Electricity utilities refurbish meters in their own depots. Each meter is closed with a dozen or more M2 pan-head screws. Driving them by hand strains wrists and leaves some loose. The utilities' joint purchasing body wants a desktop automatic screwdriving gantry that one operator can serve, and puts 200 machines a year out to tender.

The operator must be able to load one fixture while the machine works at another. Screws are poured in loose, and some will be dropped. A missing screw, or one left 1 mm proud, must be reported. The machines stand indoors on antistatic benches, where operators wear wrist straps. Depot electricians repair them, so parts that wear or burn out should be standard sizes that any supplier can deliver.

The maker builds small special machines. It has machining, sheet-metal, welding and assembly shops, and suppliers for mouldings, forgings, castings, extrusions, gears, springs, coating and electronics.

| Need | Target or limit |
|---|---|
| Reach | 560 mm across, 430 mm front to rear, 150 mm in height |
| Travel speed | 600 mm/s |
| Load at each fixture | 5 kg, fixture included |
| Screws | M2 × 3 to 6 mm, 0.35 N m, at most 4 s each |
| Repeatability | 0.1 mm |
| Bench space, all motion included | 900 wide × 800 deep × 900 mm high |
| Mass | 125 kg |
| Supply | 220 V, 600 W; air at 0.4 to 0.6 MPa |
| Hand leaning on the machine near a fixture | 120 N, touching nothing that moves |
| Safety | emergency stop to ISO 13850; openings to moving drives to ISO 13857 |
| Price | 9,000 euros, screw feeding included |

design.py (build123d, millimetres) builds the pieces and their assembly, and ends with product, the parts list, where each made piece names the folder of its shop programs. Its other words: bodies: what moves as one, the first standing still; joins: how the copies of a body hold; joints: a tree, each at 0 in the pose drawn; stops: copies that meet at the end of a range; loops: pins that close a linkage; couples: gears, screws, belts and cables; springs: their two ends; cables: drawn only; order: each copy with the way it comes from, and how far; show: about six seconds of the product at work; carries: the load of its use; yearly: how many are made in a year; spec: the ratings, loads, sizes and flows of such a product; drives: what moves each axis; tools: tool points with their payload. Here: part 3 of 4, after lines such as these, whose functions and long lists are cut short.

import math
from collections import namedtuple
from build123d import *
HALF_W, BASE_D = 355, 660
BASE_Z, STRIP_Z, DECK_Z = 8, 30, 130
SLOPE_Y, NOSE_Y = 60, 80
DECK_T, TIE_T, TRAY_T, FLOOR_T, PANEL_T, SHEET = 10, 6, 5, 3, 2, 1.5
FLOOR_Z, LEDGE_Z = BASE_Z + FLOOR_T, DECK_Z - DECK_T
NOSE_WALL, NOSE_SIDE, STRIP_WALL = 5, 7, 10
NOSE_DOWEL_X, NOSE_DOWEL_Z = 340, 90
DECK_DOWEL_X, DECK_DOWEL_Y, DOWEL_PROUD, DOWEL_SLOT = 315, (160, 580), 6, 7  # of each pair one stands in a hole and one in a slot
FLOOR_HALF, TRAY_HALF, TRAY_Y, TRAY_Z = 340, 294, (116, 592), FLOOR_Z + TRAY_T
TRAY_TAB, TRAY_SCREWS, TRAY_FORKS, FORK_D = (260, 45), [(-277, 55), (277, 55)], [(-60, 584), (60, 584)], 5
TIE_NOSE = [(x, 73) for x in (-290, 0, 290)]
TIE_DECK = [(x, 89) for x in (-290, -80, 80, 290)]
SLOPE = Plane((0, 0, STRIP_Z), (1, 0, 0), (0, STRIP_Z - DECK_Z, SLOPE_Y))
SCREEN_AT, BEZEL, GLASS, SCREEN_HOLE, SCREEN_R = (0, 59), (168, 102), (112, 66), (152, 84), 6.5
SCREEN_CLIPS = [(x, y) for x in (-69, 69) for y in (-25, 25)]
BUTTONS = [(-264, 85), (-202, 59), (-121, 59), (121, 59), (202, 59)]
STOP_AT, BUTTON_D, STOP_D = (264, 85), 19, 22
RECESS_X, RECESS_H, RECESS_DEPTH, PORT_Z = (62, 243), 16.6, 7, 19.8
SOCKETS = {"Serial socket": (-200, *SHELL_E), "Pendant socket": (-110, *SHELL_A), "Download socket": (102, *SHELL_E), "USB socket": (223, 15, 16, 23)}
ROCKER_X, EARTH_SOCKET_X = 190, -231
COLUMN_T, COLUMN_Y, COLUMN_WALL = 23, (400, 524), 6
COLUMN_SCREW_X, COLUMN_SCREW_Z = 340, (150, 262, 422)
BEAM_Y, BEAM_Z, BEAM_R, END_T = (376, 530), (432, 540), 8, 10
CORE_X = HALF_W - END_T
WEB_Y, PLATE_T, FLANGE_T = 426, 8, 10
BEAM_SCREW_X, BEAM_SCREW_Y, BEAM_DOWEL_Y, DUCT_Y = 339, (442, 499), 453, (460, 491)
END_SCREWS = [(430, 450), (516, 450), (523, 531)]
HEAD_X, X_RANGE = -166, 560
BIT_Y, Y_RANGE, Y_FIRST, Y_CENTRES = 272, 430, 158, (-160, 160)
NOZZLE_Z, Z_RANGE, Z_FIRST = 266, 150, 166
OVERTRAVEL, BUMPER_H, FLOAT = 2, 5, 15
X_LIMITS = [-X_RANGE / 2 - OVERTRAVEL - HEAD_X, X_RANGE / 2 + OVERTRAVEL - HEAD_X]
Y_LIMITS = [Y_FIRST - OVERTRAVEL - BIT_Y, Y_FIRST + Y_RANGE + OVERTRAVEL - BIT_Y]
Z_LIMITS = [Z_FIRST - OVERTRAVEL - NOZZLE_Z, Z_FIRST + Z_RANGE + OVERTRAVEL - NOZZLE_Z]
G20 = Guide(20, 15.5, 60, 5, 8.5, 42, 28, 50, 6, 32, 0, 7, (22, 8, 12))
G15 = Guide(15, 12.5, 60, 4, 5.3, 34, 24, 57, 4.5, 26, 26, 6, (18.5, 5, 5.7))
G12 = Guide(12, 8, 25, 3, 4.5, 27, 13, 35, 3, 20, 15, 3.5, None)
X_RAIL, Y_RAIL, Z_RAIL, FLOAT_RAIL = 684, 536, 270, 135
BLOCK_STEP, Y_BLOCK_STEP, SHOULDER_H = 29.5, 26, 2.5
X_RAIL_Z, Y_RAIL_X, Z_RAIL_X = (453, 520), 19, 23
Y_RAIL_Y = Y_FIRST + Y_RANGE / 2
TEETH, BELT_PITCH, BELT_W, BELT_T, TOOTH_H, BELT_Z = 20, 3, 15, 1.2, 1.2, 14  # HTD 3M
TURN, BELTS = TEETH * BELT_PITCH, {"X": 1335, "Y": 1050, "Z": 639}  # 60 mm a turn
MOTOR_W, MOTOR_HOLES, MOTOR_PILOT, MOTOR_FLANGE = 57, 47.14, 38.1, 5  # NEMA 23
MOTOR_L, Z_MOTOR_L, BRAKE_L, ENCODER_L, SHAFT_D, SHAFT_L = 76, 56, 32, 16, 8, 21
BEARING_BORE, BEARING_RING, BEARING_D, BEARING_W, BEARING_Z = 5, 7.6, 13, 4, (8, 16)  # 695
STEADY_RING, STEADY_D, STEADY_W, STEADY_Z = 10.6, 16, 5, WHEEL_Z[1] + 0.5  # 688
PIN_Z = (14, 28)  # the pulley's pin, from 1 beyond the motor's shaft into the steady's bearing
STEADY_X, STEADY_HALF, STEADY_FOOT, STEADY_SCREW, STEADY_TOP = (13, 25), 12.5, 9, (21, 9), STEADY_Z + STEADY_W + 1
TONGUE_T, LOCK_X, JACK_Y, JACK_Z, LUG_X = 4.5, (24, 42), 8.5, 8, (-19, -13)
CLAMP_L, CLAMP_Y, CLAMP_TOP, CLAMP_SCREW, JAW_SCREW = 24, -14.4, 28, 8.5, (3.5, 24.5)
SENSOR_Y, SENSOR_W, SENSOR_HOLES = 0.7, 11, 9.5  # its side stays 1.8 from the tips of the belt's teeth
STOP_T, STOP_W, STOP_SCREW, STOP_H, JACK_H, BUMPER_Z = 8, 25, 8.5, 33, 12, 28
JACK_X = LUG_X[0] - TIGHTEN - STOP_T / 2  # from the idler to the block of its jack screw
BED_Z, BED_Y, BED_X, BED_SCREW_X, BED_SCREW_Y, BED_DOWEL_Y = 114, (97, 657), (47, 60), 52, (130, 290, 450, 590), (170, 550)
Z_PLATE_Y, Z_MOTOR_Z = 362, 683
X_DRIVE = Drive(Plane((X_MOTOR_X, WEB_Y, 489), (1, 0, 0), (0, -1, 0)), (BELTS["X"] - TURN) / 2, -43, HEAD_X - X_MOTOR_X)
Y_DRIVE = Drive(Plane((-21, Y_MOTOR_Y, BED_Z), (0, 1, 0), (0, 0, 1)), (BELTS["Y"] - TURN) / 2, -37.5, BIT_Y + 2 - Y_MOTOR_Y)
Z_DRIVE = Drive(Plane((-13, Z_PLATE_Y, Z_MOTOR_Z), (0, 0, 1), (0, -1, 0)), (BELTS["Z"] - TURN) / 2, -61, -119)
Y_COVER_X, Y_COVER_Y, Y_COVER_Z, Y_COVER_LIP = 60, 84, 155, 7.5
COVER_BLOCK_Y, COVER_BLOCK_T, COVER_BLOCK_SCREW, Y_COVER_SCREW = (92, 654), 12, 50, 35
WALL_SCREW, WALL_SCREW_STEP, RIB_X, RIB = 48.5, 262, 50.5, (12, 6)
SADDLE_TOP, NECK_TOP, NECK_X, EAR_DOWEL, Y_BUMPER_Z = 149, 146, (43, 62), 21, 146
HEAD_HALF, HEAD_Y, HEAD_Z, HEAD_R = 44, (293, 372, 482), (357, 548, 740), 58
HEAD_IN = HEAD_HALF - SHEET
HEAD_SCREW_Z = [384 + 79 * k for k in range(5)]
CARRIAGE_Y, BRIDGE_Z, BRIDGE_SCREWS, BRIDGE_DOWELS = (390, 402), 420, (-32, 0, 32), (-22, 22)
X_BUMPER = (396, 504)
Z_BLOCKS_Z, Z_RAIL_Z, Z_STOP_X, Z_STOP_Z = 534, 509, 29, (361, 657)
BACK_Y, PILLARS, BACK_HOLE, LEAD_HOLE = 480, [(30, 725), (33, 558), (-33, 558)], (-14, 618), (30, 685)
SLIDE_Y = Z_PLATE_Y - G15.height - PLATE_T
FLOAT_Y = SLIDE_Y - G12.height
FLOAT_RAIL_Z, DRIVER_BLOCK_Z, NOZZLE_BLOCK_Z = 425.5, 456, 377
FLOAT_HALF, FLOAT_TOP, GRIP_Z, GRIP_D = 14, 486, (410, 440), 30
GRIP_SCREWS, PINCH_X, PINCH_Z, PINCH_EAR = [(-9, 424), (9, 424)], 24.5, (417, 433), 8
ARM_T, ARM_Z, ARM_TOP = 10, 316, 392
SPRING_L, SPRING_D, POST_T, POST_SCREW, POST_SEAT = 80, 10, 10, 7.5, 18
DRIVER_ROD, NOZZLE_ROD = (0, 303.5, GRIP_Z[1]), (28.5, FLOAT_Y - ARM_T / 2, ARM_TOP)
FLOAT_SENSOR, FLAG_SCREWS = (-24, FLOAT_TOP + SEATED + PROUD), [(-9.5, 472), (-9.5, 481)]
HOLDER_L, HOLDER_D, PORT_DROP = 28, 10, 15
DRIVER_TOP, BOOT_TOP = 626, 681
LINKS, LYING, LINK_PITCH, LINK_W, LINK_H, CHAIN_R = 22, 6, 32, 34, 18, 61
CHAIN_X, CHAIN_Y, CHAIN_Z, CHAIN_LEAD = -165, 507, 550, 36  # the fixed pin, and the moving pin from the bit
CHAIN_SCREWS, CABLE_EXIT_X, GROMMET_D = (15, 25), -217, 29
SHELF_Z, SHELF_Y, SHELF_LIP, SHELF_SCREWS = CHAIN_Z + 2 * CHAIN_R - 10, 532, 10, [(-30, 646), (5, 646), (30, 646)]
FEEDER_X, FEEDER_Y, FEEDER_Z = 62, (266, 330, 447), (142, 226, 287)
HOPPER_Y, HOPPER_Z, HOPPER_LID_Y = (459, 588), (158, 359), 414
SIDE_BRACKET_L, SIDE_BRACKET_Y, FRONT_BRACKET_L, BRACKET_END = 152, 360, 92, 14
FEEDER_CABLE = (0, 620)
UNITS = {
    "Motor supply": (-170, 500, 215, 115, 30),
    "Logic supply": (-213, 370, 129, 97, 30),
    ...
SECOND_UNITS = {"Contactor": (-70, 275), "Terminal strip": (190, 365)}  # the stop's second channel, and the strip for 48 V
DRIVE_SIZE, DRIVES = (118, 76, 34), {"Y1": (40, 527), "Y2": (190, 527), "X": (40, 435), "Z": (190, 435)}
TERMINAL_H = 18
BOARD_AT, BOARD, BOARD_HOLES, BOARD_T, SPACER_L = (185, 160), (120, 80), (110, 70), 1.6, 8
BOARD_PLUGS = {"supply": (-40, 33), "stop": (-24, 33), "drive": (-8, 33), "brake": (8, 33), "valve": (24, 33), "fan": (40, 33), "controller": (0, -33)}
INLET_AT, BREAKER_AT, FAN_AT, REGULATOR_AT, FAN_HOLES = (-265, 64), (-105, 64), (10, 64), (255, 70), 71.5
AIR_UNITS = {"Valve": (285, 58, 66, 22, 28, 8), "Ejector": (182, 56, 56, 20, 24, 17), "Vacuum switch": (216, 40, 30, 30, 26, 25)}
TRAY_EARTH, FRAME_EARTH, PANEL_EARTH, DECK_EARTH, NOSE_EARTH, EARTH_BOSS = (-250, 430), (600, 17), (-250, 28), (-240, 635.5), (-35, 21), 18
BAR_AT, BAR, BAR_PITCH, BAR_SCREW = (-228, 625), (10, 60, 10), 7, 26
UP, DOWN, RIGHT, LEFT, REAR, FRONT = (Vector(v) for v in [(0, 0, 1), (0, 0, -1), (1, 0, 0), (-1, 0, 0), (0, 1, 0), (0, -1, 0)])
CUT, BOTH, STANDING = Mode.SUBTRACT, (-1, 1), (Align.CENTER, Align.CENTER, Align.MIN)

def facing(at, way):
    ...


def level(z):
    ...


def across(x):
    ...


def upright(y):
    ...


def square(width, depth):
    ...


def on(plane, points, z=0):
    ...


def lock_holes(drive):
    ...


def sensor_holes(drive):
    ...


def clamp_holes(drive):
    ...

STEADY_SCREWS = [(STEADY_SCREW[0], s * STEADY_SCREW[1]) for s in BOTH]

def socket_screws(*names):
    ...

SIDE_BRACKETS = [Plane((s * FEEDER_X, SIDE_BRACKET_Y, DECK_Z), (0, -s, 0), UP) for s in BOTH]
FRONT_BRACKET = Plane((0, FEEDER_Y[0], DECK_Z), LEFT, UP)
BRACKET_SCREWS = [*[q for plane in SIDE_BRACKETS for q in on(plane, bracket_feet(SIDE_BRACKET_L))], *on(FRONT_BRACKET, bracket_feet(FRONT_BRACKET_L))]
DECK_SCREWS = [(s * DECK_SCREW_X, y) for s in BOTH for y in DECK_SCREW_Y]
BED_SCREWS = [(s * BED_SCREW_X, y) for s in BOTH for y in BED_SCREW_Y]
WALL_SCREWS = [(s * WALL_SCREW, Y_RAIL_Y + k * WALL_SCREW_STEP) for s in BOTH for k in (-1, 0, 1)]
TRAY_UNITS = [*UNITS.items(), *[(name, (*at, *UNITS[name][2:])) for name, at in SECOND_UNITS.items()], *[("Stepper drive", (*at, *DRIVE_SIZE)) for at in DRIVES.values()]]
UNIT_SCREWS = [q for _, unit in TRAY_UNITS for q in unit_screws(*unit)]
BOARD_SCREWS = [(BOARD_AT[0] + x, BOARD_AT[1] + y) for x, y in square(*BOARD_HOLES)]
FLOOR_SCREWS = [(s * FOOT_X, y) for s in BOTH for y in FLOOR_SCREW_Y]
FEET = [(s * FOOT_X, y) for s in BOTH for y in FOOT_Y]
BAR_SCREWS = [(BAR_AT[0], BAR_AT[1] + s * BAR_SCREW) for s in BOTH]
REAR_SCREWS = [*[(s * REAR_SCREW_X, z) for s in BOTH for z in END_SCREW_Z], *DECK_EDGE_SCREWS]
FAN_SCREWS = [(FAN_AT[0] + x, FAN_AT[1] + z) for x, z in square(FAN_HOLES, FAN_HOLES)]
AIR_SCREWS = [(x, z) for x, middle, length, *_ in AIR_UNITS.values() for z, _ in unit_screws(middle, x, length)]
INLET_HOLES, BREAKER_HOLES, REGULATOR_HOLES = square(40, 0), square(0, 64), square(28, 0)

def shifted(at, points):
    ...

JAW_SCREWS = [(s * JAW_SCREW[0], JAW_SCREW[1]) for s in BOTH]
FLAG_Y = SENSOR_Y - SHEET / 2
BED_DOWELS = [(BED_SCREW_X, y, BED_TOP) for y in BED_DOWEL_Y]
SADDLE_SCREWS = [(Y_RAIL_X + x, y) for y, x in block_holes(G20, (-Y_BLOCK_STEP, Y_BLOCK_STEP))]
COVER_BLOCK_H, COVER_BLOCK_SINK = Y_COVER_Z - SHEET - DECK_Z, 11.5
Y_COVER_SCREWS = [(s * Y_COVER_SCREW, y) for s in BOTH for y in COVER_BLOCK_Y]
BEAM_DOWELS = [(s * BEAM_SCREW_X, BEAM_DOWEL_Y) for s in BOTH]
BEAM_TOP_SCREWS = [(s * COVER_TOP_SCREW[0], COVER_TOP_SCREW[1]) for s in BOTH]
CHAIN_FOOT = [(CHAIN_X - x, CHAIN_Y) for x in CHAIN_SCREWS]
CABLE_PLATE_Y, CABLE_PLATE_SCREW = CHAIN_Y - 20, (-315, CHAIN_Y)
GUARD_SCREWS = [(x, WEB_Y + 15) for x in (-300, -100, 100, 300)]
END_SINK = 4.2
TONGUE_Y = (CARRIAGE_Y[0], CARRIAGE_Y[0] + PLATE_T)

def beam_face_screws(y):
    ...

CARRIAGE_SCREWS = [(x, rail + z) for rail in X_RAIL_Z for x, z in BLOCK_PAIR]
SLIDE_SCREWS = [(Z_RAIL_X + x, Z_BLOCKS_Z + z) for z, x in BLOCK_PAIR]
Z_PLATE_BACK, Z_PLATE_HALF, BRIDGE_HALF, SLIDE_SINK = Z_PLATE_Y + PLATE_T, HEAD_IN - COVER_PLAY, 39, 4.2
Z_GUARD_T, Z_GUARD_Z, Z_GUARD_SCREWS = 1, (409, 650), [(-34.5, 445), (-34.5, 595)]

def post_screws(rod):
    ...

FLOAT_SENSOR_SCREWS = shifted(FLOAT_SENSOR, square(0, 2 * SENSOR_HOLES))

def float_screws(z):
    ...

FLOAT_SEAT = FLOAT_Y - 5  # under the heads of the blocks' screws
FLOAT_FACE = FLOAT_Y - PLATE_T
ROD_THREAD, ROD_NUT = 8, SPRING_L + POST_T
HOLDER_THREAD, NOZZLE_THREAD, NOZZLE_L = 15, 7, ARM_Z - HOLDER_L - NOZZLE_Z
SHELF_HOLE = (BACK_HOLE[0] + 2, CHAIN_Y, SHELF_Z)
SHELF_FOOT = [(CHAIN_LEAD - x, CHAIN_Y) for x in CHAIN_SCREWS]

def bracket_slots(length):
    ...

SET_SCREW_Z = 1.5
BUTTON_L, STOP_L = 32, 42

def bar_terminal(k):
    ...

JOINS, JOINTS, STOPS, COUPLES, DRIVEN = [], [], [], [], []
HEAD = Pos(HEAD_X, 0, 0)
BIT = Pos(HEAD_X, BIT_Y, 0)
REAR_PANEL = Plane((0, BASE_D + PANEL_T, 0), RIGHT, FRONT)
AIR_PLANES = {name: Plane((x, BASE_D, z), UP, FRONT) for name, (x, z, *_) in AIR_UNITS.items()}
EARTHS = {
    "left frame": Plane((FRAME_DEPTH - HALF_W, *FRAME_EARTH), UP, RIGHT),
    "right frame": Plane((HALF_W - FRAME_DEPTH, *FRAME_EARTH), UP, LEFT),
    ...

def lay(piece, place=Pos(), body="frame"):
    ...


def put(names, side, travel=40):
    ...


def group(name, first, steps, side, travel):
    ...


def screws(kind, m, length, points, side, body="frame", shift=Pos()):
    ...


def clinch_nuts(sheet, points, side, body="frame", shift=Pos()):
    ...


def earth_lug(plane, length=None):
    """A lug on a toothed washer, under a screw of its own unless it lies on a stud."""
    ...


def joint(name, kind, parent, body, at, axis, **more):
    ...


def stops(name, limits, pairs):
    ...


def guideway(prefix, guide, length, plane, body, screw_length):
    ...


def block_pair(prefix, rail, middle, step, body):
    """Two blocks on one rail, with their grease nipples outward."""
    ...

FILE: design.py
def belt_drive(axis, drive, shift, fixed, moving, holding):
    """Motor, pulley, steady, idler, belt, clamp and home sensor of one slide; holding is the motor's torque in N m."""
    plane = Plane(shift * drive.plane.location)
    here, out, side = plane.location, plane.z_dir, plane.y_dir
    braked, rotor, wheel = axis == "Z", f"{axis} rotor", f"{axis} idler"
    kind, length = ("Z motor", Z_MOTOR_L) if braked else ("Motor", MOTOR_L)
    face, far, grip = here * Pos(0, 0, -PLATE_T), here * Pos(-drive.span, 0, 0), here * Pos(drive.clamp, 0, 0)
    motor = [lay(f"{kind} stator", face, fixed), lay(f"{kind} rotor", face, rotor), lay(f"{kind} encoder", face * Pos(0, 0, -length - BRAKE_L * braked), fixed)]
    if braked:
        motor.append(lay("Z motor brake", face * Pos(0, 0, -length), fixed))
    pulley, idler, axle = lay("Pulley", here, rotor), lay("Idler", far, wheel), lay("Idler axle", far, fixed)
    pin = lay("Pulley pin", here * Pos(0, 0, PIN_Z[0]), rotor)
    JOINS.append([pin, pulley, "glue"])
    bearings = [[lay("Bearing outer ring", far * Pos(0, 0, z), wheel), lay("Bearing inner ring", far * Pos(0, 0, z), fixed)] for z in BEARING_Z]
    JOINS.extend(join for outer, inner in bearings for join in ([outer, idler, "press"], [inner, axle, "press"]))
    steady, seat = lay("Pulley steady", here, fixed), here * Pos(0, 0, STEADY_Z)
    outboard = [lay("Steady outer ring", seat, fixed), lay("Steady inner ring", seat, rotor)]
    JOINS.append([outboard[0], steady, "press"])
    set_screws = [screws("Set", 4, 5, on(plane, [at], SET_SCREW_Z), way, rotor) for at, way in (((8.5, 0), plane.x_dir), ((0, 9), side))]
    belt, clamp = lay(f"{axis[0]} belt", here, fixed), lay("Belt clamp", grip, moving)
    joint(rotor, "hinge", fixed, rotor, plane.origin + out * BELT_Z, out)
    joint(wheel, "hinge", fixed, wheel, far.position + out * BELT_Z, out)
    COUPLES.append({"follows": rotor, "drive": axis, "ratio": 360 / TURN, "between": [pulley, clamp], "belt": belt})
    COUPLES.append({"follows": wheel, "drive": rotor, "between": [idler, pulley], "belt": belt})
    peak = math.floor(holding * 1000 * math.tau / TURN)  # a stepper keeps about 60 % of it at 600 rpm
    DRIVEN.append({"joint": axis, "by": motor[:2], "rated": math.floor(0.6 * peak), "peak": peak, "speed": 600, "brake": braked})
    return [
        *group(f"{axis} motor", motor, [*group(f"{axis} pulley", pulley, [put(pin, out, 20)], out, 40), *set_screws], -out, 110),
        screws("Cap", 4, 12, on(plane, square(MOTOR_HOLES, MOTOR_HOLES), -PLATE_T - MOTOR_FLANGE), -out, fixed),
        put(lay("Tensioner", far, fixed), out),
        screws("Cap", 4, 12, on(plane, lock_holes(drive), TONGUE_T), out, fixed),
        put(axle, out),
        *group(f"{axis} wheel", idler, [put(bearings[0], -out, 10), put(bearings[1], out, 10)], out, 30),
        {"put": [lay("Circlip", far * Pos(0, 0, BEARING_Z[1] + BEARING_W), fixed)], "in_place": "opened"},
        put(lay("Slot sensor", here * Pos(drive.sensor, SENSOR_Y, 0), fixed), out),
        screws("Button", 3, 8, on(plane, sensor_holes(drive), 3), out, fixed),
        {"put": [belt], "in_place": "wound"},  # an endless belt, laid over both wheels with the tensioner slid in
        *group(f"{axis} steady", steady, [put(outboard, -out, 30)], out, 40),
        screws("Cap", 4, 16, on(plane, STEADY_SCREWS, STEADY_FOOT), out, fixed),
        put(clamp, out),
        put(lay("Belt jaw", grip, moving), out),
        put(lay("Home flag", grip, moving), out),
        screws("Cap", 3, 16, on(plane, [(drive.clamp + x, FLAG_Y + SHEET) for x, _ in JAW_SCREWS], JAW_SCREW[1]), side, moving),
    ]


def stop_block(plane, body, bumper):
    return [*group(f"stop with {bumper}", lay("Stop block", plane.location, body), [put(bumper, plane.x_dir, 10)], plane.z_dir, 40),
            screws("Cap", 4, 40, on(plane, square(0, 2 * STOP_SCREW), STOP_H), plane.z_dir, body)]


def jack(drive, shift, body):
    """Draws the tensioner outward; an open spanner turns it from the side."""
    plane = Plane(shift * drive.plane.location * Pos(JACK_X - drive.span, JACK_Y, 0))
    return [put(lay("Jack block", plane.location, body), plane.z_dir), screws("Cap", 4, 20, on(plane, square(0, 2 * STOP_SCREW), JACK_H), plane.z_dir, body),
            screws("Hexagon", 4, 16, on(plane, [(-STOP_T / 2, 0)], JACK_Z), -plane.x_dir, body)]


def dowels_in(piece, points, way, proud=DOWEL_PROUD):
    dowels = [lay("Frame dowel", facing(Vector(q) + way * proud, -way)) for q in points]
    JOINS.extend([dowel, piece, "press"] for dowel in dowels)
    return put(dowels, way, 20)


def base_steps():
    """The floor's screws are left loose until the deck's dowels have set the frames."""
    frames = [lay("Left frame", Plane((-HALF_W, 0, 0), REAR, RIGHT).location), lay("Right frame", Plane((HALF_W, 0, 0), FRONT, LEFT).location)]
    return [
        {"put": [lay("Floor", Pos(0, 0, BASE_Z))]},
        put(frames, UP),
        screws("Button", 5, 12, on(level(BASE_Z), FLOOR_SCREWS), DOWN),
        put([lay("Foot", Pos(*at, BASE_Z)) for at in FEET], DOWN, 20),
        *[dowels_in(frame, [(s * NOSE_DOWEL_X, NOSE_Y, NOSE_DOWEL_Z)], FRONT, 8) for s, frame in zip(BOTH, frames)],
        *[dowels_in(frame, [(s * DECK_DOWEL_X, y, LEDGE_Z) for y in DECK_DOWEL_Y], UP) for s, frame in zip(BOTH, frames)],
        *earth_lug(EARTHS["left frame"], 8),
        *earth_lug(EARTHS["right frame"], 8),
        put([lay("Toothed washer", Pos(*at, FLOOR_Z)) for at in BAR_SCREWS], UP),
        put(lay("Earth bar", Pos(*BAR_AT, FLOOR_Z + 0.5)), UP),
        screws("Cap", 4, 14, on(level(FLOOR_Z + 0.5 + BAR[2]), BAR_SCREWS), UP),
        put([lay("Shoulder screw", Pos(*at, FLOOR_Z)) for at in TRAY_FORKS], UP),
    ]


def tray_steps():
    """The tray is wired on the bench, and takes the cables of the fixed parts while it stands drawn out."""
    steps = [
        put([lay(name, Pos(x, y, TRAY_Z)) for name, (x, y, *_) in TRAY_UNITS], UP),
        screws("Button", 4, 6, on(level(TRAY_Z + 2), UNIT_SCREWS), UP),
        *earth_lug(EARTHS["tray"], 6),
        put([lay("Board spacer", Pos(*at, TRAY_Z)) for at in BOARD_SCREWS], UP),
        put(lay("Interface board", Pos(*BOARD_AT, TRAY_Z + SPACER_L)), UP),
        screws("Button", 3, 6, on(level(TRAY_Z + SPACER_L + BOARD_T), BOARD_SCREWS), UP),
    ]
    return [*group("tray", lay("Tray", Pos(0, 0, FLOOR_Z)), steps, FRONT, 600), screws("Cap", 3, 8, on(level(TRAY_Z), TRAY_SCREWS), UP)]


def nose_steps():
    out, ports = SLOPE.z_dir, upright(RECESS_DEPTH)
    screen, stop = SLOPE.location * Pos(*SCREEN_AT), SLOPE.location * Pos(*STOP_AT)
    switch = [lay("Stop switch", stop), lay("Stop knob", stop, "stop knob")]
    joint("stop button", "slide", "frame", "stop knob", stop.position, -out, range=[0, 4], holds_by=switch)
    rocker = lay("Rocker switch", ports.location * Pos(ROCKER_X, PORT_Z))
    JOINS.append([rocker, "Nose-1", "snap"])
    steps = [
        put([lay("Touch screen", screen), lay("Screen glass", screen)], out),
        put([lay("Screen clip", screen * Pos(x, y, -NOSE_WALL) * Rot(0, 0, 180 * (x < 0))) for x, y in SCREEN_CLIPS], -out, 30),
        screws("Button", 3, 8, on(SLOPE, shifted(SCREEN_AT, SCREEN_CLIPS), -NOSE_WALL - 2), -out),
        put([lay("Push button", SLOPE.location * Pos(*at)) for at in BUTTONS], out),
        put([lay("Button nut", SLOPE.location * Pos(*at, -NOSE_WALL - 3)) for at in BUTTONS], -out, 30),
        put(switch, out, 50),
        put(lay("Stop nut", stop * Pos(0, 0, -NOSE_WALL - 4)), -out),
        put([lay(name, ports.location * Pos(x, PORT_Z)) for name, (x, *_) in SOCKETS.items()], FRONT),
        put([lay("Jack post", ports.location * Pos(*at, 1)) for at in socket_screws("Serial socket", "Pendant socket", "Download socket")], FRONT, 10),
        screws("Button", 3, 6, on(ports, socket_screws("USB socket"), 1), FRONT),
        put([rocker, lay("Earth socket", ports.location * Pos(EARTH_SOCKET_X, PORT_Z))], FRONT),
        put(lay("Socket nut", facing((EARTH_SOCKET_X, STRIP_WALL, PORT_Z), REAR)), REAR, 10),
        *earth_lug(EARTHS["nose"], 10),
    ]
    return [*group("nose", lay("Nose"), steps, FRONT, 80), screws("Countersunk", 4, 16, on(level(DECK_Z), TIE_NOSE), UP)]


def y_unit_steps(axis, x):
    """One Y slide, built on its bed and hung under the deck."""
    shift, body = Pos(x, 0, 0), f"{axis} saddle"
    rail = Plane((x + Y_RAIL_X, Y_RAIL_Y, BED_Z), REAR, UP)
    joint(axis, "slide", "frame", body, (x + Y_RAIL_X, BIT_Y, BED_Z + G20.rail_h), REAR, range=Y_LIMITS)
    bed, saddle, cover = lay("Y bed", shift), lay("Saddle", Pos(x, BIT_Y, 0), body), lay("Y cover", Pos(x, 0, Y_COVER_Z))
    ribs = [lay("Cover rib", Pos(x + s * RIB_X, Y_RAIL_Y, Y_COVER_Z - SHEET - RIB[1] / 2)) for s in BOTH]
    JOINS.extend([rib, cover, "weld"] for rib in ribs)  # TIG stitches, from below
    ends = [Plane((x, y, DECK_Z), way, UP) for y, way in zip(COVER_BLOCK_Y, (RIGHT, LEFT))]
    bumpers = [lay("Bumper", facing(Vector(x + Y_RAIL_X, end.origin.Y, Y_BUMPER_Z) + end.y_dir * COVER_BLOCK_T / 2, end.y_dir)) for end in ends]
    stops(axis, Y_LIMITS, [(saddle, bumper) for bumper in bumpers])
    steps = [
        dowels_in(bed, [Vector(q) + RIGHT * x for q in BED_DOWELS], UP),
        *belt_drive(axis, Y_DRIVE, shift, "frame", body, 2),
        *jack(Y_DRIVE, shift, "frame"),
        *guideway("Y", G20, Y_RAIL, rail, "frame", 16),
        put(block_pair("Y", rail, BIT_Y - Y_RAIL_Y, Y_BLOCK_STEP, body), FRONT, 240),
    ]
    return [
        *group(f"{axis} unit", bed, steps, DOWN, 60),
        screws("Countersunk", 5, 20, on(level(DECK_Z), BED_SCREWS), UP, shift=shift),
        put([lay("Y wall", Pos(x, Y_RAIL_Y, DECK_Z) * Rot(0, 0, angle)) for angle in (0, 180)], UP),
        screws("Button", 3, 6, on(level(DECK_Z + SHEET), WALL_SCREWS), UP, shift=shift),
        put(saddle, UP),
        screws("Button", 5, 12, on(level(SADDLE_TOP), SADDLE_SCREWS), UP, body, Pos(x, BIT_Y, 0)),
        screws("Button", 3, 14, on(Y_DRIVE.plane, clamp_holes(Y_DRIVE), SADDLE_TOP - BED_Z), UP, body, shift),
        *[step for end, bumper in zip(ends, bumpers) for step in group(f"end with {bumper}", lay("Cover block", end.location), [put(bumper, end.y_dir, 10)], UP, 40)],
        screws("Cap", 4, 20, [q for end in ends for q in on(end, square(2 * COVER_BLOCK_SCREW, 0), COVER_BLOCK_H - COVER_BLOCK_SINK)], UP),
        *group(f"{axis} cover", cover, [put(ribs, DOWN)], UP, 40),
        screws("Button", 3, 8, on(level(Y_COVER_Z), Y_COVER_SCREWS), UP, shift=shift),
    ]


def column_cover_steps(side):
    cover = lay("Column cover", Pos(side * (HALF_W - COLUMN_T), sum(COLUMN_Y) / 2, DECK_Z) * Rot(0, 0, -90 * side))
    nuts = [clinch_nuts(cover, [Vector(side * COLUMN_SCREW_X, y, z) + way * (COLUMN_WALL + SHEET) for z in COLUMN_SCREW_Z], way) for y, way in zip(COLUMN_Y, (REAR, FRONT))]
    return group(f"{cover} with nuts", cover, nuts, LEFT * side, 20)


def deck_steps():
    grommet = lay("Deck grommet", Pos(*FEEDER_CABLE, DECK_Z))
    JOINS.append([grommet, "Deck-1", "snap"])
    steps = [
        *y_unit_steps("Y1", Y_CENTRES[0]),
        *y_unit_steps("Y2", Y_CENTRES[1]),
        put(lay("Front tie", Pos(0, 0, LEDGE_Z - TIE_T)), DOWN),
        screws("Countersunk", 4, 16, on(level(DECK_Z), TIE_DECK), UP),
        put(grommet, UP),
        *earth_lug(EARTHS["deck"], 6),
    ]
    return [
        *group("deck", lay("Deck", Pos(0, 0, LEDGE_Z)), steps, UP, 440),
        screws("Countersunk", 6, 20, on(level(DECK_Z), DECK_SCREWS), UP),
        *[step for s in BOTH for step in column_cover_steps(s)],
        *[screws("Button", 3, 10, [(s * COLUMN_SCREW_X, y, z) for s in BOTH for z in COLUMN_SCREW_Z], way) for y, way in zip(COLUMN_Y, (FRONT, REAR))],
    ]


def rear_steps():
    here = REAR_PANEL.location
    fan = here * Pos(*FAN_AT, PANEL_T)
    joint("fan", "hinge", "frame", "fan wheel", fan.position + FRONT * 12, FRONT)
    panel, earth = lay("Rear panel", here), EARTHS["rear panel"]
    stud = lay("Earth stud", here * Pos(*PANEL_EARTH))
    JOINS.append([stud, panel, "press"])
    steps = [
        clinch_nuts(panel, on(REAR_PANEL, shifted(INLET_AT, INLET_HOLES), PANEL_T), FRONT),
        put(stud, REAR, 12),
        *earth_lug(earth),
        put(lay("Nut", earth.location * Pos(0, 0, 1.5)), FRONT, 12),
        put(lay("Mains inlet", here * Pos(*INLET_AT)), REAR, 50),
        screws("Button", 3, 8, on(REAR_PANEL, shifted(INLET_AT, INLET_HOLES), -3), REAR),
        put(lay("Breaker", here * Pos(*BREAKER_AT)), FRONT),
        screws("Button", 3, 8, on(REAR_PANEL, shifted(BREAKER_AT, BREAKER_HOLES)), REAR),
        put([lay("Fan", fan), lay("Fan wheel", fan, "fan wheel")], FRONT),
        screws("Button", 4, 35, on(REAR_PANEL, FAN_SCREWS), REAR),
        put([lay("Nut", here * Pos(*at, PANEL_T + 25)) for at in FAN_SCREWS], FRONT, 12),
        put(lay("Regulator", here * Pos(*REGULATOR_AT)), REAR),
        screws("Button", 4, 8, on(REAR_PANEL, shifted(REGULATOR_AT, REGULATOR_HOLES), PANEL_T), FRONT),
        put([lay(name, plane.location) for name, plane in AIR_PLANES.items()], FRONT),
        screws("Button", 4, 10, on(REAR_PANEL, AIR_SCREWS), REAR),
        put([lay("Nut", here * Pos(*at, PANEL_T + 2)) for at in AIR_SCREWS], FRONT, 12),
    ]
    return [*group("rear panel", panel, steps, REAR, 70), screws("Button", 4, 10, on(REAR_PANEL, REAR_SCREWS), REAR)]

def beam_steps():
    rails = [Plane((0, WEB_Y, z), RIGHT, FRONT) for z in X_RAIL_Z]
    joint("X", "slide", "frame", "head", (HEAD_X, WEB_Y - G15.rail_h, sum(X_RAIL_Z) / 2), RIGHT, range=X_LIMITS)
    bumpers = [lay("Bumper", facing((s * CORE_X, *X_BUMPER), LEFT * s)) for s in BOTH]
    grommet, carriage = lay("Grommet", Pos(CABLE_EXIT_X, CHAIN_Y, BEAM_Z[1])), lay("X carriage", HEAD, "head")
    JOINS.append([grommet, "Cable plate-1", "snap"])
    stops("X", X_LIMITS, [(carriage, bumper) for bumper in bumpers])
    steps = [
        *[dowels_in(frame, [(*at, BEAM_Z[0])], UP, 8) for frame, at in zip(("Left frame-1", "Right frame-1"), BEAM_DOWELS)],
        put(lay("Beam core"), UP),
        {**screws("Cap", 6, 20, [(s * BEAM_SCREW_X, y, BEAM_Z[0] + FLANGE_T) for s in BOTH for y in BEAM_SCREW_Y], UP), "travel": 130},
        *belt_drive("X", X_DRIVE, Pos(), "frame", "head", 2),
        *[step for rail in rails for step in guideway("X", G15, X_RAIL, rail, "frame", 14)],
        put([name for rail in rails for name in block_pair("X", rail, HEAD_X, BLOCK_STEP, "head")], LEFT, 260),
        put(carriage, FRONT),
        screws("Cap", 4, 16, on(upright(CARRIAGE_Y[0]), CARRIAGE_SCREWS), FRONT, "head", HEAD),
        screws("Button", 3, 14, on(X_DRIVE.plane, clamp_holes(X_DRIVE), WEB_Y - CARRIAGE_Y[0]), FRONT, "head"),
    ]
    for s, name, bumper in zip(BOTH, ("Left beam end", "Right beam end"), bumpers):
        steps += group(name.lower(), lay(name, Pos(s * CORE_X, 0, 0)), [put(bumper, LEFT * s, 10)], RIGHT * s, 30)
        steps.append(screws("Cap", 4, 12, on(across(s * (HALF_W - END_SINK)), END_SCREWS), RIGHT * s))
    return [
        *steps,
        screws("Cap", 4, 14, on(X_DRIVE.plane, [(6 - HALF_W - X_DRIVE.plane.origin.X, JACK_Y)], JACK_Z), LEFT),
        put(lay("Beam guard"), DOWN),
        screws("Button", 3, 8, on(level(BEAM_Z[0] - SHEET), GUARD_SCREWS), DOWN),
        put(lay("Cable plate"), UP),
        screws("Button", 3, 8, on(level(BEAM_Z[1]), [CABLE_PLATE_SCREW]), UP),
        put(grommet, UP),
    ]


def beam_cover_steps():
    return [
        put(lay("Beam cover"), RIGHT, 2 * HALF_W + 10),
        *[screws("Button", 3, 8, beam_face_screws(y), way) for y, way in zip(BEAM_Y, (FRONT, REAR))],
        screws("Button", 3, 8, on(level(BEAM_Z[1]), BEAM_TOP_SCREWS), UP),
    ]


def z_unit_steps():
    rail = Plane((HEAD_X + Z_RAIL_X, Z_PLATE_Y, Z_RAIL_Z), UP, FRONT)
    joint("Z", "slide", "head", "Z slide", (HEAD_X + Z_RAIL_X, Z_PLATE_Y - G15.rail_h, Z_BLOCKS_Z), UP, range=Z_LIMITS)
    slide = lay("Z slide", HEAD, "Z slide")
    ends = [Plane((HEAD_X + Z_STOP_X, Z_PLATE_Y, z), way, FRONT) for z, way in zip(Z_STOP_Z, (UP, DOWN))]
    bumpers = [lay("Bumper", facing(on(end, [(STOP_T / 2, 0)], BUMPER_Z)[0], end.x_dir), "head") for end in ends]
    stops("Z", Z_LIMITS, [(slide, bumper) for bumper in bumpers])
    bridge = lay("Head bridge", HEAD * Pos(0, Z_PLATE_BACK, BRIDGE_Z), "head")
    dowels = [lay("Bridge dowel", HEAD * facing((x, Z_PLATE_BACK - 6, BRIDGE_Z), REAR), "head") for x in BRIDGE_DOWELS]
    JOINS.extend([dowel, bridge, "press"] for dowel in dowels)
    steps = [
        *belt_drive("Z", Z_DRIVE, HEAD, "head", "Z slide", 1.2),
        *jack(Z_DRIVE, HEAD, "head"),
        put(lay("Z guard", HEAD, "head"), FRONT),
        screws("Button", 3, 6, on(upright(Z_PLATE_Y - Z_GUARD_T), Z_GUARD_SCREWS), FRONT, "head", HEAD),
        *guideway("Z", G15, Z_RAIL, rail, "head", 14),
        put(block_pair("Z", rail, Z_BLOCKS_Z - Z_RAIL_Z, BLOCK_STEP, "Z slide"), UP, 280),
        *[step for end, bumper in zip(ends, bumpers) for step in stop_block(end, "head", bumper)],
        put(slide, FRONT),
        screws("Cap", 4, 8, on(upright(SLIDE_Y + SLIDE_SINK), SLIDE_SCREWS), FRONT, "Z slide", HEAD),
        screws("Button", 3, 10, on(Z_DRIVE.plane, clamp_holes(Z_DRIVE), Z_PLATE_Y - SLIDE_Y), FRONT, "Z slide", HEAD),
    ]
    return [
        *group("bridge", bridge, [put(dowels, FRONT)], FRONT, 40),
        *group("Z unit", lay("Z plate", HEAD, "head"), steps, FRONT, 130),
        screws("Cap", 5, 35, [(x, TONGUE_Y[1], BRIDGE_Z) for x in BRIDGE_SCREWS], REAR, "head", HEAD),
    ]


SPRINGS = []


def cushion(name, rod, body):
    """The rod, spring, post and nut of one float."""
    at = HEAD * Pos(*rod)
    stem, spring = lay("Spring rod", at, body), lay(f"{name} spring", at, "Z slide")
    post, nut = lay(f"{name} post", at * Pos(0, 0, SPRING_L), "Z slide"), lay("Nut", at * Pos(0, 0, ROD_NUT), body)
    joint(body, "slide", "Z slide", body, (HEAD_X, SLIDE_Y - G12.rail_h, rod[2]), UP, range=[0, FLOAT])
    stops(body, [0, FLOAT], [(nut, post), (stem, post)])
    SPRINGS.append({"copy": spring, "from": [body, list(at.position)], "to": ["Z slide", list(at.position + UP * SPRING_L)]})
    return [put(stem, UP, 12), put(spring, UP, 105), put(post, UP, 20),
            screws("Cap", 3, 25, on(upright(SLIDE_Y - POST_SEAT), post_screws(rod)), FRONT, "Z slide", HEAD), put(nut, UP, 10)]


def float_steps():
    rail = Plane((HEAD_X, SLIDE_Y, FLOAT_RAIL_Z), UP, FRONT)
    driver, nozzle = "driver float", "nozzle float"
    sensor = Plane((HEAD_X + FLOAT_SENSOR[0], SLIDE_Y, FLOAT_SENSOR[1]), UP, FRONT)
    holder = [put(lay("Nozzle", BIT * Pos(0, 0, ARM_Z - HOLDER_L), nozzle), DOWN, 12),
              put(lay("Barb", BIT * facing((-HOLDER_D / 2, 0, ARM_Z - PORT_DROP), LEFT), nozzle), LEFT, 10)]
    clamp = [put(lay("Driver clamp", BIT, driver), FRONT), screws("Cap", 4, 16, on(upright(FLOAT_Y), GRIP_SCREWS), REAR, driver, HEAD)]
    return [
        *guideway("Float", G12, FLOAT_RAIL, rail, "Z slide", 10),
        put([lay("Float block", rail.location * Pos(z - FLOAT_RAIL_Z, 0, 0), body) for z, body in ((DRIVER_BLOCK_Z, driver), (NOZZLE_BLOCK_Z, nozzle))], DOWN, 125),
        put(lay("Slot sensor", sensor.location, "Z slide"), FRONT),
        screws("Button", 3, 8, on(upright(SLIDE_Y - 3), FLOAT_SENSOR_SCREWS), FRONT, "Z slide", HEAD),
        put(lay("Nozzle arm", BIT, nozzle), FRONT),
        screws("Cap", 3, 8, on(upright(FLOAT_SEAT), float_screws(NOZZLE_BLOCK_Z)), FRONT, nozzle, HEAD),
        *group("nozzle", lay("Nozzle holder", BIT * Pos(0, 0, ARM_Z), nozzle), holder, DOWN, 25),
        put(lay("Bit bush", BIT * Pos(0, 0, ARM_Z + HOLDER_THREAD), nozzle), UP, 10),
        put(lay("Lock nut", BIT * Pos(0, 0, ARM_Z + ARM_T), nozzle), UP, 12),
        *cushion("Nozzle", NOZZLE_ROD, nozzle),
        *group("clamp", lay("Float plate", HEAD, driver), clamp, FRONT, 60),
        screws("Cap", 3, 8, on(upright(FLOAT_SEAT), float_screws(DRIVER_BLOCK_Z)), FRONT, driver, HEAD),
        put(lay("Float flag", HEAD, driver), FRONT),
        screws("Button", 3, 8, on(upright(FLOAT_FACE - SHEET), FLAG_SCREWS), FRONT, driver, HEAD),
        *cushion("Driver", DRIVER_ROD, driver),
    ]


def hood_steps():
    back, hood = lay("Head back", HEAD * Pos(0, BACK_Y, 0), "head"), lay("Hood", HEAD, "head")
    sides = [lay("Head side", HEAD * Pos(x, 0, 0), "head") for x in (-HEAD_HALF, HEAD_IN)]
    grommet = lay("Grommet", HEAD * facing((BACK_HOLE[0], BACK_Y + SHEET, BACK_HOLE[1]), REAR), "head")
    shelf, collar = lay("Chain bracket", HEAD, "head"), lay("Bracket grommet", HEAD * Pos(*SHELF_HOLE), "head")
    tool = [lay("Driver", BIT, "driver float"), lay("Driver spindle", BIT, "spindle"), lay("Bit", BIT, "spindle"),
            lay("Plug ring", BIT * Pos(0, 0, DRIVER_TOP), "driver float"), lay("Driver plug", BIT, "driver float")]
    JOINS.extend([[grommet, back, "snap"], [collar, shelf, "snap"], [tool[0], "Driver clamp-1", "clamp"]])
    JOINS.extend([side, hood, "weld"] for side in sides)  # TIG corner welds, ground flush
    joint("spindle", "hinge", "driver float", "spindle", (HEAD_X, BIT_Y, GRIP_Z[0]), DOWN)
    DRIVEN.append({"joint": "spindle", "by": tool[:2], "rated": 0.4, "peak": 0.7, "speed": 6000})
    return [
        put([lay("Pillar", HEAD * facing((x, Z_PLATE_BACK, z), REAR), "head") for x, z in PILLARS], REAR),
        *group("head back", back, [clinch_nuts(back, on(upright(BACK_Y), SHELF_SCREWS), FRONT, "head", HEAD)], REAR, 40),
        screws("Button", 4, 8, on(upright(BACK_Y + SHEET), PILLARS), REAR, "head", HEAD),
        put(grommet, REAR),
        *group("chain bracket", shelf, [clinch_nuts(shelf, on(level(SHELF_Z - PANEL_T), SHELF_FOOT), DOWN, "head", HEAD), put(collar, UP)], REAR, 40),
        screws("Button", 3, 6, on(upright(BACK_Y + SHEET + PANEL_T), SHELF_SCREWS), REAR, "head", HEAD),
        *group("hood", hood, [put(side, RIGHT * s) for side, s in zip(sides, BOTH)], UP, 400),
        *[screws("Button", 3, 6, [(s * HEAD_HALF, Z_PLATE_Y + PLATE_T / 2, z) for z in HEAD_SCREW_Z], RIGHT * s, "head", HEAD) for s in BOTH],
        put(tool, UP, 200),
        screws("Cap", 4, 16, [(PINCH_X, -PINCH_EAR, z) for z in PINCH_Z], FRONT, "driver float", BIT),
    ]


def halving(short, low, high):
    """The value between low and high at which short() stops being true."""
    for _ in range(32):
        middle = (low + high) / 2
        low, high = (middle, high) if short(middle) else (low, middle)
    return low


def chain_pins(loop_x):
    """The chain's pins (x, z) when the middle of its loop lies at loop_x."""

    def track(s):
        bend = min(max(s, 0), math.pi * CHAIN_R)
        return (loop_x + CHAIN_R * math.sin(bend / CHAIN_R) - abs(s - bend), CHAIN_Z + CHAIN_R * (1 - math.cos(bend / CHAIN_R)))

    runs = [CHAIN_X - loop_x]
    for _ in range(LINKS):
        runs.append(halving(lambda s: math.dist(track(s), track(runs[-1])) < LINK_PITCH, runs[-1], runs[-1] + 2 * LINK_PITCH))
    return [track(s) for s in runs]


def chain_pose(x):
    """Pins, the links' angles and the bend at each pin, with the head at x."""
    pins = chain_pins(halving(lambda loop_x: chain_pins(loop_x)[-1][0] < x + CHAIN_LEAD, CHAIN_X, 2 * HALF_W))
    angles = [math.degrees(math.atan2(abs(b[1] - a[1]), b[0] - a[0])) for a, b in zip(pins, pins[1:])]
    return pins, angles, [b - a for a, b in zip([0, *angles], angles)]


PINS, LINK_ANGLES, LINK_BENDS = chain_pose(HEAD_X)
LINK_BODIES = [f"link {k + 1}" for k in range(LINKS)]
LINK_SWING = round(2 * math.degrees(math.asin(LINK_PITCH / 2 / CHAIN_R)) + 0.1, 1)  # where the links lock, at the chain's radius
LINK_PLACES = [Pos(x, CHAIN_Y, z) * Rot(0, -angle, 0) for (x, z), angle in zip(PINS, LINK_ANGLES)]


def chain_steps():
    links = [lay("Chain link", place, body) for place, body in zip(LINK_PLACES, LINK_BODIES)]
    for before, body, place, bend in zip(["frame", *LINK_BODIES], LINK_BODIES, LINK_PLACES, LINK_BENDS):
        joint(body, "hinge", before, body, place.position, FRONT, limp=True, range=[-2 - bend, LINK_SWING - bend])
    ends = [lay("Chain fixed end", Pos(CHAIN_X, CHAIN_Y, CHAIN_Z)), lay("Chain moving end", HEAD * Pos(CHAIN_LEAD, CHAIN_Y, CHAIN_Z + 2 * CHAIN_R), "head")]
    return [
        put(ends[0], UP),
        screws("Countersunk", 3, 12, on(level(BEAM_Z[1] + 3), CHAIN_FOOT), UP),
        *[{"put": [link], "in_place": "opened"} for link in [*links, ends[1]]],  # the cheeks spring open over the pins
        screws("Countersunk", 3, 6, on(level(SHELF_Z + 3), SHELF_FOOT), UP, "head", HEAD),
    ]


def presenter_steps():
    parts = [lay(name) for name in ("Presenter", "Presenter base", "Presenter bin", "Presenter panel", "Presenter display", "Pickup station")]
    parts += [lay("Presenter side", Pos(x, 0, 0)) for x in (-FEEDER_X, FEEDER_X - 1)]
    JOINS.extend([["Presenter panel-1", "Presenter-1", "glue"], ["Presenter display-1", "Presenter panel-1", "glue"]])
    brackets = []
    for plane in SIDE_BRACKETS:
        heads = [plane.from_local_coords((x, PANEL_T, z)) for x, z in bracket_slots(SIDE_BRACKET_L)]
        brackets += [put(lay("Side bracket", plane.location), plane.y_dir), screws("Button", 4, 8, heads, plane.y_dir)]
    hopper = [lay(name) for name in ("Hopper", "Hopper lid", "Hopper drum", "Level sensor")]
    JOINS.append([hopper[0], "Deck-1", "rests"])
    return [*group("presenter", parts, brackets, FRONT, 400), put(lay("Front bracket", FRONT_BRACKET.location), FRONT),
            screws("Button", 4, 10, [q + UP * PANEL_T for q in BRACKET_SCREWS], UP), {"put": hopper, "path": [list(UP * 12), list(REAR * 300)]}]


# Set screws, idler axles, spring rods and all screws of drives, guides and head get medium threadlocker; nozzle and barb get thread sealant, and the pulleys' pins retaining compound.
ORDER = [*base_steps(), *deck_steps(), *rear_steps(), *beam_steps(), *z_unit_steps(), *float_steps(), *hood_steps(),
         *chain_steps(), *beam_cover_steps(), *presenter_steps(), *tray_steps(), *nose_steps()]



def bent(d, corners, body="frame"):
    """A run through corners, each bent to a radius of three diameters or a little more."""
    corners = [Vector(c) for c in corners]
    corners = [corners[0], *[b for a, b in zip(corners, corners[1:]) if (b - a).length > 0.5]]
    ways = [(b - a).normalized() for a, b in zip(corners, corners[1:])]
    points = [(corners[0], ways[0])]
    for corner, a, b in zip(corners[1:], ways, ways[1:]):
        reach = 3.3 * d * math.tan(math.radians(a.get_angle(b)) / 2)
        points += [(corner - a * reach, a), (corner + b * reach, b)]
    points.append((corners[-1], ways[-1]))
    kept = [points[0], *[b for a, b in zip(points, points[1:]) if (b[0] - a[0]).length > 0.5]]
    return [[body, list(q), list(way)] for q, way in kept]


def curved(points, first, last):
    """A free loop through (body, x, y, z), with x from the bit."""
    at = [Vector(x + HEAD_X, y, z) for _, x, y, z in points]
    ways = [first, *[((b - a).normalized() + (c - b).normalized()).normalized() for a, b, c in zip(at, at[1:], at[2:])], last]
    return [[point[0], list(q), list(way)] for point, q, way in zip(points, at, ways)]


def wire(d, colour, through):
    return {"d": d, "finish": f"{colour} plastic", "through": through}


def rise(a, z, b, d):
    """Up from the terminal a to the height z, and across to above b."""
    a, b = Vector(a), Vector(b)
    elbow = [(a.X, b.Y, z)] if min(abs(a.X - b.X), abs(a.Y - b.Y)) > 7 * d else []
    return [a, (a.X, a.Y, z), *elbow, (b.X, b.Y, z)]


def jumper(d, colour, a, z, b):
    return wire(d, colour, bent(d, [*rise(a, z, b, d), b]))


def lead(d, colour, a, z, *rest):
    return wire(d, colour, bent(d, [*rise(a, z, rest[0], d), *rest]))


# Service loops: x of the leg over the tray and of the leg in the side frame, y of the tie on the tray and of the bend
OUTER_LOOP, INNER_LOOP = (275, 337, 390, 138), (287, 324, 378, 150)


def service_loop(d, start, z, side, loop):
    """From a terminal to the tray's edge, forward, and back toward the rear inside the frame; it pays out as the tray is drawn 450 forward."""
    near, far, tie, bend = loop
    return [*rise(start, z, (side * near, tie, 0), d), (side * near, bend, z), (side * far, bend, z)]


def to_rear(d, colour, start, z, side, *rest, loop=INNER_LOOP):
    run, (x, y, _) = service_loop(d, start, z, side, loop), rest[0]
    return wire(d, colour, bent(d, [*run, (run[-1][0], y, z), (x, y, z), *rest]))


def terminal(unit, k, side=1, second=False):
    x, y, length, width, _ = UNITS[unit]
    x, y = SECOND_UNITS[unit] if second else (x, y)
    return (x + side * (length / 2 - 7), y + k * (width - 2) / 5, TRAY_Z + TERMINAL_H)


def strip(k, side, second=False):
    x, y, *_ = (SECOND_UNITS if second else UNITS)["Terminal strip"]
    return (x + 14 * k - 35, y + 8 * side, TRAY_Z + TERMINAL_H)


def drive_plug(axis, k):
    return (DRIVES[axis][0] + 28 * k - 42, DRIVES[axis][1] + 7 - DRIVE_SIZE[1] / 2, TRAY_Z + TERMINAL_H + 6)


def control(k, side):
    x, y, _, width, _ = UNITS["Controller"]
    return (x + 11.5 * k - 74.75, y + side * (width / 2 - 7), TRAY_Z + TERMINAL_H + 6)


def board(plug, pin=0):
    return (BOARD_AT[0] + BOARD_PLUGS[plug][0] + 1.25 * pin, BOARD_AT[1] + BOARD_PLUGS[plug][1], TRAY_Z + SPACER_L + BOARD_T)


def port(unit, side):
    """The lower (-1) or upper (1) port of an air unit, or its lead (0)."""
    _, _, length, width, height, _ = AIR_UNITS[unit]
    return AIR_PLANES[unit].from_local_coords((side * (length / 2 - 8), 0, height + 6) if side else (0, 3 - width / 2, height))


def air_tube(d, colour, a, b):
    y = min(a.Y, b.Y) - 3.5 * d
    return wire(d, colour, bent(d, [a, (a.X, y, a.Z), (b.X, y, b.Z), b]))


def from_front(end, y):
    x, _, z = end
    return (x, y, z), end


def behind_slope(at, depth):
    end = SLOPE.from_local_coords((*at, -depth))
    bend = end - SLOPE.z_dir * 8
    return bend.Z, bend + REAR * 24, bend, end


def behind_strip(x, depth):
    return 70, (x, NOSE_Y + 4, PORT_Z), (x, RECESS_DEPTH + depth, PORT_Z)


def behind_panel(at, depth, z=0):
    y = BASE_D + PANEL_T - depth
    return at[1] + z, (at[0], 570, at[1] + z), (at[0], y, at[1] + z)


def up_column(d, start, z, lane, layer):
    """From the tray or the rear panel into the right side frame, up the column and under the X motor."""
    y, x, high = sum(DUCT_Y) / 2 + lane, BEAM_SCREW_X + layer, BEAM_Z[0] + 19 + layer
    (x0, y0, z0), (near, _, tie, bend), rear = start, OUTER_LOOP, TRAY_Y[1]
    bay = service_loop(d, start, z, 1, (near, x, tie, bend)) if y0 < rear else [start, (x0, rear, z0), (x0, rear, z), (x0, y, z)]
    return [*bay, (x, y, z), (x, y, high), (230, y, high)]


def to_beam(d, colour, start, z, lane, layer, *rest):
    run = up_column(d, start, z, lane, layer)
    return wire(d, colour, bent(d, [*run, *rest]))


def to_head(d, start, z, lane, layer):
    """Through column, beam and chain, and down through the chain bracket."""
    y, x = CHAIN_Y + lane, CABLE_EXIT_X - layer - 1
    inside = sum(BEAM_Z) / 2 - layer
    run = bent(d, [*up_column(d, start, z, lane + 3, layer), (120, y, inside), (x, y, inside), (x, y, CHAIN_Z + layer), (CHAIN_X - 8, y, CHAIN_Z + layer)])
    for place, body in list(zip(LINK_PLACES, LINK_BODIES))[LYING - 1:]:
        run.append([body, list((place * Pos(LINK_PITCH / 2, lane, layer)).position), list(Plane(place).x_dir)])
    top, drop = CHAIN_Z + 2 * CHAIN_R - layer, HEAD_X + BACK_HOLE[0] + layer
    return run, [(HEAD_X + CHAIN_LEAD - 20, y, top), (drop, y, top), (drop, y, SHELF_Z - 14)]


def into_head(d, colour, start, z, lane, layer, *rest, more=()):
    run, corners = to_head(d, start, z, lane, layer)
    x, y, _ = corners.pop()
    height = BACK_HOLE[1] - lane - 2
    ends = [(HEAD_X + a, b, c) for a, b, c in rest]
    return wire(d, colour, [*run, *bent(d, [*corners, (x, y, height), (x, max(ends[0][1], 420), height), *ends], "head"), *more])


def outside_head(d, colour, start, z, lane, layer, points, last):
    run, corners = to_head(d, start, z, lane, layer)
    run += bent(d, corners, "head")[:-1]
    x, y, z = run[-1][1]
    return wire(d, colour, run + curved([("head", x - HEAD_X, y, z), *points], DOWN, last)[1:])


def motor_socket(drive, depth, shift=0):
    return drive.plane.from_local_coords((-MOTOR_W / 2 - 4, 0, -PLATE_T - depth)) + RIGHT * shift


def sensor_lead(drive, behind, shift=0):
    return [drive.plane.from_local_coords((drive.sensor, SENSOR_Y, z)) + RIGHT * shift for z in (-behind, 0)]


CORD = [("head", -42, 508, 624), ("head", -56, 478, 613), ("head", -55, 437, 622), ("head", -54, 396, 648), ("head", -54, 378, 692), ("head", -52, 365, 733),
        ("head", -29, 344, 756), ("driver float", -12, 297, 740), ("driver float", -2, 276, 710), ("driver float", 0, BIT_Y, BOOT_TOP)]
TUBE = [("head", -12, 511, 628), ("head", 6, 521, 602), ("head", 26, 521, 592), ("head", 41, 504, 588), ("head", 25, 487, 586), ("head", -10, 488, 592),
        ("head", -38, 498, 614), ("head", -68, 490, 608), ("head", -86, 430, 567), ("head", -94, 376, 546), ("head", -92, 362, 515), ("head", -70, 355, 438),
        ("head", -74, 335, 374), ("nozzle float", -73, 306, 313), ("nozzle float", -51, 286, 297), ("nozzle float", -HOLDER_D / 2 - 3, BIT_Y, ARM_Z - PORT_DROP)]
FLOAT_LEAD = [("head", LEAD_HOLE[0], Z_PLATE_Y - 15, LEAD_HOLE[1]), ("head", 31, 322, 668), ("head", 31, 318, 625), ("head", 18, 318, 612),
              ("head", 5, 318, 625), ("head", 4, 318, 680), ("head", -10, 318, 694), ("head", -24, 318, 680), ("Z slide", -24, 318, 560),
              ("Z slide", FLOAT_SENSOR[0], SLIDE_Y - 2, FLOAT_SENSOR[1] + 13)]
POLES = ((-1, "red"), (1, "black"))
POWER_AT, ENCODER_AT = MOTOR_L - 8, MOTOR_L + ENCODER_L / 2


def y_cables(axis, side, k):
    x = side * Y_CENTRES[1]
    power, encoder = (motor_socket(Y_DRIVE, depth, x) for depth in (POWER_AT, ENCODER_AT))
    return [to_rear(5, "black", drive_plug(axis, 3), 79, side, power + FRONT * 17, power),
            to_rear(4, "grey", drive_plug(axis, 2), 84, side, encoder + (-16, -16, 0), encoder),
            to_rear(3, "grey", control(k, 1), 94, side, *sensor_lead(Y_DRIVE, BED_Z - 94, x))]


def lug(name, along=8):
    return EARTHS[name].from_local_coords((along, 0, 3.5))


def from_bar(k, z, *rest):
    x, y, _ = bar_terminal(k)
    return [bar_terminal(k), (x, y, z), *rest]


def earth_wires():
    """From the inlet to the rear panel's stud and on to the bar on the floor; from there one wire to each frame, the deck, the tray and the nose."""
    pin, (bar_x, _), ys = behind_panel(INLET_AT, 42, -8)[2], BAR_AT, [bar_terminal(k)[1] for k in range(6)]
    left, right, nose, first, second = lug("left frame"), lug("right frame"), lug("nose"), lug("rear panel", 12), lug("rear panel")
    runs = [[pin, (pin[0], 604, pin[2]), *from_front(first, 604)],
            from_bar(0, 52, (bar_x, 584, 52), (right.X - 24, 584, 52), right + LEFT * 24, right),
            from_bar(1, 45, (left.X + 12, ys[1], 45), left + RIGHT * 12, left),
            [*service_loop(3, lug("tray"), 99, -1, INNER_LOOP), (-INNER_LOOP[1], ys[2], 99), *from_bar(2, 99)[::-1]],
            from_bar(3, 38, (-310, ys[3], 38), (-310, 105, 38), (-250, 105, 38), (-250, 72, nose.Z), *from_front(nose, 72)),
            [bar_terminal(4), lug("deck", 12)],
            from_bar(5, 42, *from_front(second, ys[5]))]
    socket, tail = Vector(EARTH_SOCKET_X, RECESS_DEPTH + 10, PORT_Z), lug("nose", 12)
    strap = [socket, (socket.X, 30, PORT_Z), (socket.X, 30, 42), (-80, 30, 42), (-80, 30, tail.Z), *from_front(tail, 30)]
    return [*[wire(3, "green", bent(3, run)) for run in runs], wire(2, "green", bent(2, strap))]


def stop_circuit():
    """Both break contacts and the reset button go to the safety relay; each contactor has a cable for its coil and its mirror contact."""
    return [lead(4, "yellow", terminal("Safety relay", -2), *behind_slope(STOP_AT, STOP_L)),
            lead(3, "yellow", terminal("Safety relay", -2, -1), *behind_slope(BUTTONS[0], BUTTON_L)),
            jumper(3, "yellow", board("stop"), 50, terminal("Safety relay", 0)),
            jumper(3, "yellow", terminal("Safety relay", 1, -1), 50, terminal("Contactor", -2)),
            jumper(3, "yellow", terminal("Safety relay", 0, -1), 50, terminal("Contactor", 2, second=True))]


def harness():
    x_power, x_encoder = (motor_socket(X_DRIVE, depth) for depth in (POWER_AT, ENCODER_AT))
    z_power, z_brake, z_encoder = (motor_socket(Z_DRIVE, depth) for depth in (Z_MOTOR_L - 8, Z_MOTOR_L + BRAKE_L / 2, Z_MOTOR_L + BRAKE_L + ENCODER_L / 2))
    _, inlet_bend, inlet = behind_panel(INLET_AT, 42, 8)
    _, feed_bend, feed = behind_panel(BREAKER_AT, 52, 8)
    height, _, load = behind_panel(BREAKER_AT, 52, 24)
    rocker = behind_strip(ROCKER_X - 4, 15)[1:]
    fan_z, feeder_z, (feeder_x, feeder_y) = FAN_AT[1] + 25, FEEDER_Z[0] + 7, FEEDER_CABLE
    feeders = [(4, "black", terminal("Feeder supply", -1), 60, (feeder_x - 3, feeder_y), (FEEDER_Y[2], feeder_z)),
               (3, "grey", control(2, 1), 65, (feeder_x + 3, feeder_y - 3), (FEEDER_Y[2], feeder_z)),
               (4, "black", terminal("Feeder supply", -2), 70, (feeder_x + 2, feeder_y + 3), (HOPPER_Y[1], 180))]
    return [
        # 220 V
        wire(6, "brown", bent(6, [inlet, inlet_bend, feed_bend, feed])),
        wire(6, "brown", bent(6, [load, (load[0], rocker[0][1], height), (*rocker[0][:2], height), *rocker])),
        lead(6, "brown", strip(5, -1), *behind_strip(ROCKER_X + 4, 15)),
        *earth_wires(),
        jumper(6, "brown", strip(0, 1), 54, terminal("Logic supply", 2)),
        jumper(6, "brown", strip(1, 1), 60, terminal("Motor supply", -2)),
        jumper(6, "brown", strip(0, -1), 84, terminal("Contactor", 2, -1)),
        jumper(6, "brown", terminal("Contactor", 2), 68, terminal("Contactor", -2, second=True)),
        jumper(6, "brown", terminal("Contactor", -2, -1, second=True), 68, terminal("Driver supply", 2)),
        jumper(6, "brown", terminal("Driver supply", 1), 76, terminal("Feeder supply", 1)),
        # 48 V, and the drives' signals
        jumper(5, "red", terminal("Motor supply", 2), 68, terminal("Contactor", 0, -1)),
        jumper(5, "red", terminal("Contactor", 0), 58, terminal("Contactor", 0, second=True)),
        jumper(5, "red", terminal("Contactor", 0, -1, second=True), 88, strip(0, -1, second=True)),
        *[jumper(4, "red", strip(k, 1, second=True), 53, drive_plug(axis, 0)) for k, axis in zip((1, 3, 0, 5), DRIVES)],
        *[jumper(4, "blue", control(4 + k, 1), 66, drive_plug(axis, 1)) for k, axis in enumerate(DRIVES)],
        # 24 V
        jumper(4, "red", board("supply"), 76, terminal("Logic supply", 0)),
        jumper(4, "blue", control(13, -1), 54, board("controller")),
        *stop_circuit(),
        jumper(3, "yellow", board("drive"), 72, Vector(drive_plug("Z", 1)) + RIGHT * 6),
        *[to_rear(2, colour, board("valve", s), 58 + 1.25 * s, 1, *from_front(port("Valve", 0) + UP * 1.25 * s, 590)) for s, colour in POLES],
        *[to_rear(2, colour, board("fan", s), fan_z + 1.25 * s, 1, *behind_panel((FAN_AT[0] + 38, fan_z), 27, 1.25 * s)[1:]) for s, colour in POLES],
        # signals
        lead(4, "blue", control(6, -1), *behind_slope(SCREEN_AT, 32)),
        *[lead(3, "blue", control(k, -1), *behind_slope(at, BUTTON_L)) for k, at in zip((1, 2, 9, 10), BUTTONS[1:])],
        *[lead(4, "grey", control(k, -1), *behind_strip(x, 12)) for k, (x, *_) in zip((3, 4, 7, 8), SOCKETS.values())],
        jumper(4, "blue", control(0, 1), 62, terminal("Driver supply", 0)),
        to_rear(3, "grey", control(13, 1), 66, 1, *from_front(port("Vacuum switch", 0), 578)),
        # presenter and hopper
        *[to_rear(d, colour, start, z, -1, (x, 560, z), (x, y, z), (x, y, high), (x, end, high), loop=OUTER_LOOP) for d, colour, start, z, (x, y), (end, high) in feeders],
        wire(3, "black", [["frame", [54, 398, FEEDER_Z[2] + 24], list(UP)], ["frame", [54, 420, 334], list(REAR)], ["frame", [56, HOPPER_Y[0], 318], list(REAR)]]),
        # air
        air_tube(6, "blue", Vector(REGULATOR_AT[0], BASE_D - 14, REGULATOR_AT[1]), port("Valve", -1)),
        air_tube(6, "blue", port("Valve", 1), port("Ejector", 1)),
        air_tube(5, "white", port("Ejector", -1), port("Vacuum switch", -1)),
        # slides
        *y_cables("Y1", -1, 1),
        *y_cables("Y2", 1, 9),
        to_beam(5, "black", drive_plug("X", 3), 95, -12, 2.8, x_power + LEFT * 46, x_power),
        to_beam(4, "grey", drive_plug("X", 2), 90, -12.5, -2.8, x_encoder + LEFT * 46, x_encoder),
        to_beam(3, "grey", control(10, 1), 86, -8.5, -2.8, (230, 452, X_DRIVE.plane.origin.Z + SENSOR_Y), *sensor_lead(X_DRIVE, 26)),
        into_head(5, "black", drive_plug("Z", 3), 81, -6, -2.8, z_power),
        into_head(4, "grey", drive_plug("Z", 2), 76, -5.5, 2.8, z_encoder),
        into_head(3, "red", board("brake"), 72, -1.5, 2.8, z_brake),
        into_head(3, "grey", control(11, 1), 68, 2, 2.8, *sensor_lead(Z_DRIVE, 22)),
        into_head(3, "grey", control(12, 1), 64, 5.5, 2.8, (LEAD_HOLE[0], 392, 625), (LEAD_HOLE[0], 392, LEAD_HOLE[1]), (LEAD_HOLE[0], Z_PLATE_Y, LEAD_HOLE[1]),
                  more=curved(FLOAT_LEAD, FRONT, DOWN)),
        outside_head(6, "black", terminal("Driver supply", -2), 59, 6.5, -2.4, CORD, DOWN),
        outside_head(5, "white", port("Vacuum switch", 1), 100, 0, -2.8, TUBE, RIGHT),
    ]


# ---------------------------------------------------------------- the show


def traverse(x0, x1, **slides):
    count, steps = math.ceil(abs(x1 - x0) / 28), []
    for k in range(1, count + 1):
        x = x0 + (x1 - x0) * k / count
        links = {body: now - drawn for body, now, drawn in zip(LINK_BODIES[:-1], chain_pose(x)[2], LINK_BENDS) if body != LINK_BODIES[LYING]}
        others = {name: a + (b - a) * k / count for name, (a, b) in slides.items()}
        steps.append({"move": {"X": x - HEAD_X, **others, **links}, "seconds": 0.07, "steady": True})
    return steps


def pick():
    return [{"move": {"Z": FEEDER_Z[1] + 4 - NOZZLE_Z}, "seconds": 0.3}, {"move": {"Z": 0}, "seconds": 0.3}]
